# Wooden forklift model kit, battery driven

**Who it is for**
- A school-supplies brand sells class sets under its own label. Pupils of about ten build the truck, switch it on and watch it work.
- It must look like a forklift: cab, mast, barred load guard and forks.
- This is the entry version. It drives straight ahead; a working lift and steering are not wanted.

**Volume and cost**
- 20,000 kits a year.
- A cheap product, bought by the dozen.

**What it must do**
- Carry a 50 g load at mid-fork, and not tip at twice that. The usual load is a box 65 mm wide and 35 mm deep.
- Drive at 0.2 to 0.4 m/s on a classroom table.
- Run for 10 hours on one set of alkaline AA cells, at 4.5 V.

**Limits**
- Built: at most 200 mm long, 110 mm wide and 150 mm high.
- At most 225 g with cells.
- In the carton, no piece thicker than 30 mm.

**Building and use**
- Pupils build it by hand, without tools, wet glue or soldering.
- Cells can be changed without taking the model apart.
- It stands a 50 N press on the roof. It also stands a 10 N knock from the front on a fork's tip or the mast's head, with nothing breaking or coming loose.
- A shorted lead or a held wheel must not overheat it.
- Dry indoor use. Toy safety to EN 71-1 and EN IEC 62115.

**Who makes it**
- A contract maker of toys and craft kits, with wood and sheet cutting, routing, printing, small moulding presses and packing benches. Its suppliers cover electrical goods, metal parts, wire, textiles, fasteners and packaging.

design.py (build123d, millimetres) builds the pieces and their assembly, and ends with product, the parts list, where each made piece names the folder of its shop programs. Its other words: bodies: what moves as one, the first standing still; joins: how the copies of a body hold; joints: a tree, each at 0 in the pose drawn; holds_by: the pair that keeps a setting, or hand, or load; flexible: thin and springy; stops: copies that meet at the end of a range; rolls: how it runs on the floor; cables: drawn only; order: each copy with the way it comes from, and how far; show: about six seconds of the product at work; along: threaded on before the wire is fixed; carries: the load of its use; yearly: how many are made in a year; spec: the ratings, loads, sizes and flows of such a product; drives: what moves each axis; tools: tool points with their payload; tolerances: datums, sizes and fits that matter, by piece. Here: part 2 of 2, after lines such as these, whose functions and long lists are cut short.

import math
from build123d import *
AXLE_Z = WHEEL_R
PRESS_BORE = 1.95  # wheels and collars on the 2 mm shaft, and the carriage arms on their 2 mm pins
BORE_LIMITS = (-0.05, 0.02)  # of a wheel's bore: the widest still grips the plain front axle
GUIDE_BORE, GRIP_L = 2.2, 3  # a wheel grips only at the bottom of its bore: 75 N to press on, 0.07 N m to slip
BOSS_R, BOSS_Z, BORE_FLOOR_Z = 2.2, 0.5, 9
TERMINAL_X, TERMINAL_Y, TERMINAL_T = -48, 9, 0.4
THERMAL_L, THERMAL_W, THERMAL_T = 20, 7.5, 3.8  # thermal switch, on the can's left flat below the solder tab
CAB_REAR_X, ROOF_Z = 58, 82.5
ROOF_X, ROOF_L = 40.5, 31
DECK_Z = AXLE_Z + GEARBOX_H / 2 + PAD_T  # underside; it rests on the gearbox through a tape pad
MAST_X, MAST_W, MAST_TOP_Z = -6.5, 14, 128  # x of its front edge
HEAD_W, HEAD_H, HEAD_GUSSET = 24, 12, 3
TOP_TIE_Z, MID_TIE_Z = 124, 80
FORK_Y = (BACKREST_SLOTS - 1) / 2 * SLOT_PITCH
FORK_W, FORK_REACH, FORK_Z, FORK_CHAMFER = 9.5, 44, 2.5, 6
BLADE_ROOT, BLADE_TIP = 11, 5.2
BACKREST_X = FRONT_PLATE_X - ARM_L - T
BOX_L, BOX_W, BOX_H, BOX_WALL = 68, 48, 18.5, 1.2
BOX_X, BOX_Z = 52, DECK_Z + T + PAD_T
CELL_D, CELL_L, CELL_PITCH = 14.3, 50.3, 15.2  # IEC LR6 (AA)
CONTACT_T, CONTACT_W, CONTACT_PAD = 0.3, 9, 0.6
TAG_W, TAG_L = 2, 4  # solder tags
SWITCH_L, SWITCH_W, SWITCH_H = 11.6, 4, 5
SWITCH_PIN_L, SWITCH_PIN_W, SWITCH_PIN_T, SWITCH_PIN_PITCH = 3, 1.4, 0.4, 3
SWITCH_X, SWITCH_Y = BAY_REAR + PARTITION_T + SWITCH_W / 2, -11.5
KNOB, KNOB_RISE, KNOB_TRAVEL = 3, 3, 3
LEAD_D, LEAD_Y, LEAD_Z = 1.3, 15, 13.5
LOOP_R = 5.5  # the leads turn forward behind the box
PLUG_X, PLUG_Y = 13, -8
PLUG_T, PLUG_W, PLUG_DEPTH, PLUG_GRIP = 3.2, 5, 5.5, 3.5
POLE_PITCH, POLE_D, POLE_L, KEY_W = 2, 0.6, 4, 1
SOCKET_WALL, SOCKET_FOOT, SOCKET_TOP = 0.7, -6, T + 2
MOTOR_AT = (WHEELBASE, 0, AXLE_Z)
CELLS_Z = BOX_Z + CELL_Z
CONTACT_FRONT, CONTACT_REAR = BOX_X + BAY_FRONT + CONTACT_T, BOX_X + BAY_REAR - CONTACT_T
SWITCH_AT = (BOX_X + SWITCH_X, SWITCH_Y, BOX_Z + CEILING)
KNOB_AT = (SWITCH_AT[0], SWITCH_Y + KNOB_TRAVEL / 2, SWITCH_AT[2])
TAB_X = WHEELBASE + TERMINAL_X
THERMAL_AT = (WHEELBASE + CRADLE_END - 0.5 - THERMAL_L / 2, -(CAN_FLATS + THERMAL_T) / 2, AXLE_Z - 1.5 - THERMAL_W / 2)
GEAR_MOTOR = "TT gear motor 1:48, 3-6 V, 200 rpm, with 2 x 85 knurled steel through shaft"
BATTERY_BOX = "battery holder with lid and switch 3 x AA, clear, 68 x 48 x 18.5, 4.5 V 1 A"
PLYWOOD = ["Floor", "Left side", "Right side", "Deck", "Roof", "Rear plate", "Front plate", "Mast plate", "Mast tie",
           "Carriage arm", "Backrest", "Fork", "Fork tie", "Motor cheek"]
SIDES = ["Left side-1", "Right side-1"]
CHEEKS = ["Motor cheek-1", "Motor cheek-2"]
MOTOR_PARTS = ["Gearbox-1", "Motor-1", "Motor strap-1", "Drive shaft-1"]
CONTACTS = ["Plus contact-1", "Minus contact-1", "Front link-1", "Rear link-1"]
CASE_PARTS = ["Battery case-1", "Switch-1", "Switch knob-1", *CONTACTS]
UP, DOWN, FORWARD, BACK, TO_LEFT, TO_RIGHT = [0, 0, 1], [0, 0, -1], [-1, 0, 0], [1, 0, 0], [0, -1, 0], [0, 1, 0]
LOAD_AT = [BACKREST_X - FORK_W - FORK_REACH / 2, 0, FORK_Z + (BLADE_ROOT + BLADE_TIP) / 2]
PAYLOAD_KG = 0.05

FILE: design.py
# The leads' ways: (point, heading)
TAG_Y, TAG_Z = CELL_PITCH + (CONTACT_W + TAG_W) / 2, CELLS_Z + (CONTACT_W + TAG_L) / 2 - 0.3
OUTLET_X, OUTLET_Z = BOX_X + BOX_L / 2, BOX_Z + LEAD_Z
PIN_Z = SWITCH_AT[2] - SWITCH_H - SWITCH_PIN_L / 2
PLUS_Y, MINUS_Y = PLUG_Y + POLE_PITCH / 2, PLUG_Y - POLE_PITCH / 2
PLUG_TOP_Z, SOCKET_FOOT_Z = DECK_Z + SOCKET_TOP + PLUG_GRIP, DECK_Z + SOCKET_FOOT
RED_LEAD = [
    ([CONTACT_FRONT, TAG_Y, TAG_Z], BACK), ([CONTACT_REAR + 1, TAG_Y, TAG_Z], BACK),
    ([OUTLET_X - BOX_WALL, LEAD_Y + 0.9, OUTLET_Z], BACK),
    ([OUTLET_X - BOX_WALL + LOOP_R, 15.5, OUTLET_Z + LOOP_R], UP), ([OUTLET_X - BOX_WALL, 14.5, OUTLET_Z + 2 * LOOP_R], [-1, -0.1, 0.1]),
    ([66, 11, 64], [-1, -0.2, 0.2]), ([40, 6, 68], [-1, -0.2, 0]), ([16, 0.5, 59], [-0.6, -0.2, -0.8]), ([12, -4, 49], [0, -0.5, -1]),
    ([PLUG_X, PLUS_Y, PLUG_TOP_Z], DOWN)]
BLACK_LEAD = [
    ([SWITCH_AT[0] + SWITCH_PIN_W / 2, SWITCH_Y - SWITCH_PIN_PITCH, PIN_Z], [1, 0.3, 0.1]), ([SWITCH_AT[0] + 5, -8, OUTLET_Z - 1], [0, 1, 0.2]),
    ([OUTLET_X - 6.5, 8, OUTLET_Z], TO_RIGHT), ([OUTLET_X - BOX_WALL, LEAD_Y - 0.9, OUTLET_Z], BACK),
    ([OUTLET_X - BOX_WALL + LOOP_R, 12, OUTLET_Z + 5], [0, -0.5, 1]), ([OUTLET_X - BOX_WALL, 9, OUTLET_Z + 10], [-1, -0.2, 0.1]),
    ([69, 7, 62], [-1, -0.2, 0.2]), ([42, 1, 67], [-1, -0.2, 0]), ([16.5, -5.5, 59], [-0.6, 0, -0.8]), ([12.5, -8, 48], [0, -0.2, -1]),
    ([PLUG_X, MINUS_Y, PLUG_TOP_Z], DOWN)]
RED_TAIL = [
    ([PLUG_X, PLUS_Y, SOCKET_FOOT_Z], DOWN), ([14, 1, 19], [0.3, 1, 0]),
    ([TAB_X - 5, TERMINAL_Y, AXLE_Z], BACK), ([TAB_X, TERMINAL_Y, AXLE_Z], BACK)]
BLACK_TAIL = [
    ([PLUG_X, MINUS_Y, SOCKET_FOOT_Z], DOWN), ([14.6, -9.2, 20.4], [0.6, 0, -1]),
    ([THERMAL_AT[0] - THERMAL_L / 2, THERMAL_AT[1], THERMAL_AT[2] + 2], BACK)]
THERMAL_TAIL = [  # from the thermal switch to the motor's left tab
    ([THERMAL_AT[0] - THERMAL_L / 2, THERMAL_AT[1], THERMAL_AT[2] - 2], FORWARD), ([14, -14, 15], TO_LEFT),
    ([18.5, -18.5, 18], BACK), ([TAB_X, -TERMINAL_Y, AXLE_Z], TO_RIGHT)]

product = {
    "name": "Plywood forklift kit",
    "yearly": 20000,
    "pieces": {
        **{name: {"folder": name.lower().replace(" ", "_"), "material": "plywood", "finish": "#eae1c6 plywood"} for name in PLYWOOD},
        "Wheel": {"folder": "wheel", "material": "PP", "finish": "black plastic"},
        "Collar": {"bought": "push-on shaft sleeve for 2 mm model shaft, 7 x 3.5, polyethylene", "material": "LDPE",
                   "finish": "orange plastic", "grams": 0.1},
        "Front axle": {"bought": "plain steel model shaft 2 x 90, chamfered, nickel plated", "material": "steel",
                       "finish": "nickel", "grams": 2.2},
        "Arm pin": {"bought": "plain steel model shaft 2 x 10, chamfered, nickel plated", "material": "steel",
                    "finish": "nickel", "grams": 0.25},
        "Backrest pin": {"bought": "plain steel model shaft 2 x 48, chamfered, nickel plated", "material": "steel",
                         "finish": "nickel", "grams": 1.2},
        "Gearbox": {"bought": GEAR_MOTOR, "material": "abs", "finish": "yellow plastic", "grams": 11},
        "Motor": {"bought": GEAR_MOTOR, "material": "zinc steel", "finish": "zinc steel", "grams": 17},
        "Thermal switch": {"bought": "bimetal thermal switch, opens at 60 C, resets itself, 20 x 7.5 x 3.8, insulated, with leads",
                           "material": "steel", "finish": "black plastic", "grams": 1},
        "Motor strap": {"bought": GEAR_MOTOR, "material": "pc", "finish": "clear", "grams": 0.4, "flexible": True},
        "Drive shaft": {"bought": GEAR_MOTOR, "material": "steel", "finish": "nickel", "grams": 2},
        "Tape pad": {"bought": "double-sided foam tape pad 25 x 15 x 0.5", "material": "foam", "finish": "white foam", "grams": 0.05},
        "Fuse": {"bought": "resettable PTC fuse, radial, 0.25 A hold, 0.5 A trip, 1.6 ohm, 72 V", "material": "epoxy",
                 "finish": "#dccf9f plastic", "grams": 0.3},
        # The motor comes with the thermal switch stuck to its can and the socket on two short tails, the box with the plug on its leads
        "Motor socket": {"bought": "wire-to-wire connector socket, 2 poles, 2 mm pitch, keyed, snap-in, 2 A", "material": "pa66",
                         "finish": "natural white nylon", "grams": 0.3},
        "Battery plug": {"bought": "wire-to-wire connector plug, 2 poles, 2 mm pitch, keyed, 2 A", "material": "pa66",
                         "finish": "natural white nylon", "grams": 0.2},
        "Battery case": {"bought": BATTERY_BOX, "material": "PS", "finish": "clear", "grams": 8},
        "Battery lid": {"bought": BATTERY_BOX, "material": "PS", "finish": "clear", "grams": 6},
        "Switch": {"bought": BATTERY_BOX, "material": "steel", "finish": "nickel", "grams": 0.6},
        "Switch knob": {"bought": BATTERY_BOX, "material": "acetal (POM)", "finish": "black plastic", "grams": 0.1},
        "Plus contact": {"bought": BATTERY_BOX, "material": "steel", "finish": "nickel", "grams": 0.3},
        "Minus contact": {"bought": BATTERY_BOX, "material": "steel", "finish": "nickel", "grams": 0.4},
        "Front link": {"bought": BATTERY_BOX, "material": "steel", "finish": "nickel", "grams": 0.7},
        "Rear link": {"bought": BATTERY_BOX, "material": "steel", "finish": "nickel", "grams": 0.7},
        "Cell": {"bought": "CELL AA", "material": "steel", "finish": "#c9c3cb paint", "grams": 23},
    },
    "tolerances": {"Wheel": {"features": [{"at": [PRESS_BORE / 2, 0, BORE_FLOOR_Z - GRIP_L / 2], "size": list(BORE_LIMITS)}]}},
    "bodies": {
        "frame": [],
        "rear wheels": ["Drive shaft-1", "Wheel-3", "Wheel-4"],
        "front wheels": ["Front axle-1", "Collar-1", "Collar-2", "Wheel-1", "Wheel-2"],
        "knob": ["Switch knob-1"],
    },
    "joins": [
        *[[f"{plate}-1", side, "press"] for plate in ("Floor", "Deck", "Rear plate", "Front plate") for side in SIDES],
        *[["Roof-1", side, "press"] for side in SIDES],  # the slit fingers beside each notch grip the roof's tab
        *[[f"Mast tie-{i}", f"Mast plate-{k}", "press"] for i in (1, 2) for k in (1, 2)],
        *[[f"Mast plate-{k}", plate, "press"] for k in (1, 2) for plate in ("Front plate-1", "Floor-1")],
        *[[f"Carriage arm-{k}", plate, "press"] for k in (1, 2) for plate in ("Front plate-1", "Backrest-1")],
        *[[pin, f"Carriage arm-{k}", "press"] for k in (1, 2) for pin in (f"Arm pin-{k}", "Backrest pin-1")],
        *[[f"Fork-{k}", "Backrest-1", "press"] for k in (1, 2)],
        *[["Fork tie-1", f"Fork-{k}", "press"] for k in (1, 2)],
        *[[cheek, plate, "press"] for cheek in CHEEKS for plate in ("Floor-1", "Deck-1")],
        *[["Front axle-1", copy, "press"] for copy in ("Collar-1", "Collar-2", "Wheel-1", "Wheel-2")],
        *[["Drive shaft-1", copy, "press"] for copy in ("Wheel-3", "Wheel-4")],
        ["Thermal switch-1", "Motor-1", "glue"],
        ["Tape pad-1", "Deck-1", "glue"], ["Tape pad-1", "Gearbox-1", "glue"],
        *[[f"Tape pad-{k}", copy, "glue"] for k in (2, 3) for copy in ("Deck-1", "Battery lid-1")],
        # The lid stays on the deck. For new cells, pull the plug, press both catches, tip the case off its front hook and draw it out.
        ["Battery lid-1", "Battery case-1", "snap"],
        ["Fuse-1", "Minus contact-1", "solder"], ["Fuse-1", "Switch-1", "solder"],
        ["Motor socket-1", "Deck-1", "snap"], ["Battery plug-1", "Motor socket-1", "press"],
        *[[copy, "Battery case-1", "press"] for copy in ("Switch-1", *CONTACTS)],
    ],
    "joints": [
        {"name": "rear axle", "type": "hinge", "on": "frame", "moves": "rear wheels", "at": list(MOTOR_AT), "axis": TO_LEFT},
        {"name": "front axle", "type": "hinge", "on": "frame", "moves": "front wheels", "at": [0, 0, AXLE_Z], "axis": TO_LEFT},
        {"name": "switch", "type": "slide", "on": "frame", "moves": "knob", "at": list(KNOB_AT), "axis": TO_LEFT,
         "range": [0, KNOB_TRAVEL], "holds_by": ["Switch knob-1", "Switch-1"]},
    ],
    "stops": [{"joint": "switch", "at": at, "between": ["Switch knob-1", "Switch-1"]} for at in (0, KNOB_TRAVEL)],
    # At 4.5 V, less the drop in fuse and cells, the 1:48 motor runs free at 127 rpm (0.28 m/s) and stalls at 0.038 N m; at the
    # fuse's holding current it gives 0.0085 for good. The laden truck asks 0.002 N m on a table, and its rear wheels slip at about 0.005.
    "drives": [{"joint": "rear axle", "by": ["Gearbox-1", "Drive shaft-1"], "rated": 0.0085, "peak": 0.038, "speed": 760}],
    "rolls": {"along": FORWARD, "driven_by": "rear axle",
              "wheels": [["front axle", "Wheel-1"], ["front axle", "Wheel-2"], ["rear axle", "Wheel-3"], ["rear axle", "Wheel-4"]]},
    "tools": [{"on": "Fork-1", "at": LOAD_AT, "payload_kg": PAYLOAD_KG}],
    "carries": [{"on": ["Fork-1", "Fork-2"], "newtons": 0.5}],
    # One rail: 4.5 V from three AA cells in series, 0.18 A running and 0.21 A with the wheels slipping; box, switch and leads bear 1 A.
    # Plus: plus contact, red lead, plug and socket, red tail, the motor's right tab.
    # Minus: minus contact, fuse, switch, black lead, plug and socket, black tail, thermal switch, left tab.
    # The fuse sits on the cells' contact inside the box, so it opens on a short anywhere in the leads, and on a stall:
    # 4.5 V over 6 ohm in the motor, 1.6 in the fuse and 0.45 in the cells is 0.56 A.
    # The socket in the deck keeps a pull on the leads off the motor's tabs.
    # The box's switch is driver and stop alike, and the thermal switch stops a hot motor; there is no board, brake, encoder or other sensor.
    "cables": [{"d": LEAD_D, "finish": finish, "through": [["frame", point, heading] for point, heading in way]}
               for finish, way in (("red plastic", RED_LEAD), ("black plastic", BLACK_LEAD),
                                   ("red plastic", RED_TAIL), ("black plastic", BLACK_TAIL),
                                   ("black plastic", THERMAL_TAIL))],
    "order": [
        {"put": ["Floor-1"]},
        {"put": CHEEKS, "from": UP, "travel": 10},
        {"group": "motor", "steps": [
            {"put": MOTOR_PARTS},
            {"put": ["Thermal switch-1"], "from": TO_LEFT, "travel": 20}]},
        {"put": ["@motor"], "from": UP, "travel": 35},
        {"put": ["Tape pad-1"], "from": UP, "travel": 10},
        {"put": ["Deck-1"], "from": UP, "travel": 10},
        {"put": ["Motor socket-1"], "path": [[0, 0, -7], [0, -40, 0]]},
        {"group": "mast", "steps": [
            {"put": ["Mast plate-1"]},
            {"put": ["Mast tie-1", "Mast tie-2"], "from": TO_RIGHT, "travel": 10},
            {"put": ["Mast plate-2"], "from": TO_RIGHT, "travel": 10},
            {"put": ["Front plate-1"], "from": FORWARD, "travel": 10},
            {"put": ["Carriage arm-1", "Carriage arm-2"], "from": FORWARD, "travel": 20},
            {"put": ["Arm pin-1"], "from": TO_LEFT, "travel": 15},
            {"put": ["Arm pin-2"], "from": TO_RIGHT, "travel": 15}]},
        {"put": ["@mast"], "from": UP, "travel": 40},
        {"put": ["Rear plate-1"], "from": BACK, "travel": 10},  # over the lug; it stands on the bench, level with the floor
        {"put": ["Right side-1"], "from": TO_RIGHT, "travel": 25},
        {"put": ["Left side-1"], "from": TO_LEFT, "travel": 25},
        {"put": ["Tape pad-2", "Tape pad-3"], "from": UP, "travel": 100},
        {"group": "battery", "steps": [
            {"put": CASE_PARTS},
            {"put": ["Fuse-1"], "from": DOWN, "travel": 20},
            {"put": ["Cell-1", "Cell-2", "Cell-3"], "from": DOWN, "travel": 20},
            {"put": ["Battery lid-1"], "from": DOWN, "travel": 20}]},
        {"put": ["@battery"], "from": UP, "travel": 100},
        {"put": ["Battery plug-1"], "path": [[0, 0, 50], [0, -40, 0]]},
        {"put": ["Roof-1"], "from": UP, "travel": 50},
        {"put": ["Backrest-1"], "from": FORWARD, "travel": 10},
        {"put": ["Backrest pin-1"], "from": TO_LEFT, "travel": 60},
        {"group": "forks", "steps": [
            {"put": ["Fork-1"]},
            {"put": ["Fork tie-1"], "from": TO_RIGHT, "travel": 10},
            {"put": ["Fork-2"], "from": TO_RIGHT, "travel": 10}]},
        {"put": ["@forks"], "from": FORWARD, "travel": 10},
        {"put": ["Front axle-1"], "from": TO_LEFT, "travel": 90},
        {"put": ["Collar-1"], "from": TO_LEFT, "travel": 20},
        {"put": ["Collar-2"], "from": TO_RIGHT, "travel": 20},
        {"put": ["Wheel-1", "Wheel-3"], "from": TO_LEFT, "travel": 15},
        {"put": ["Wheel-2", "Wheel-4"], "from": TO_RIGHT, "travel": 15},
    ],
    "show": [
        {"move": {"switch": KNOB_TRAVEL}, "seconds": 0.8},
        {"move": {"rear axle": 1080}, "seconds": 4.4, "steady": True},
        {"move": {"switch": 0}, "seconds": 0.8},
    ],
    "spec": {"grams": 193, "size": [173.5, 96, MAST_TOP_Z], "volts": 4.5, "watts": 0.8, "run_hours": 10,
             "loads": [  # a child's hand on the roof, and knocks on the mast's head and a fork's tip
                 {"on": "Roof-1", "newtons": 50, "way": DOWN, "at": [ROOF_X, 0, ROOF_Z]},
                 {"on": "Mast tie-1", "newtons": 10, "way": BACK, "at": [MAST_X + HEAD_W / 2, 0, TOP_TIE_Z]},
                 {"on": "Fork-1", "newtons": 10, "way": BACK, "at": [BACKREST_X - FORK_W - FORK_REACH, -FORK_Y, FORK_Z + BLADE_TIP / 2]}]},
}
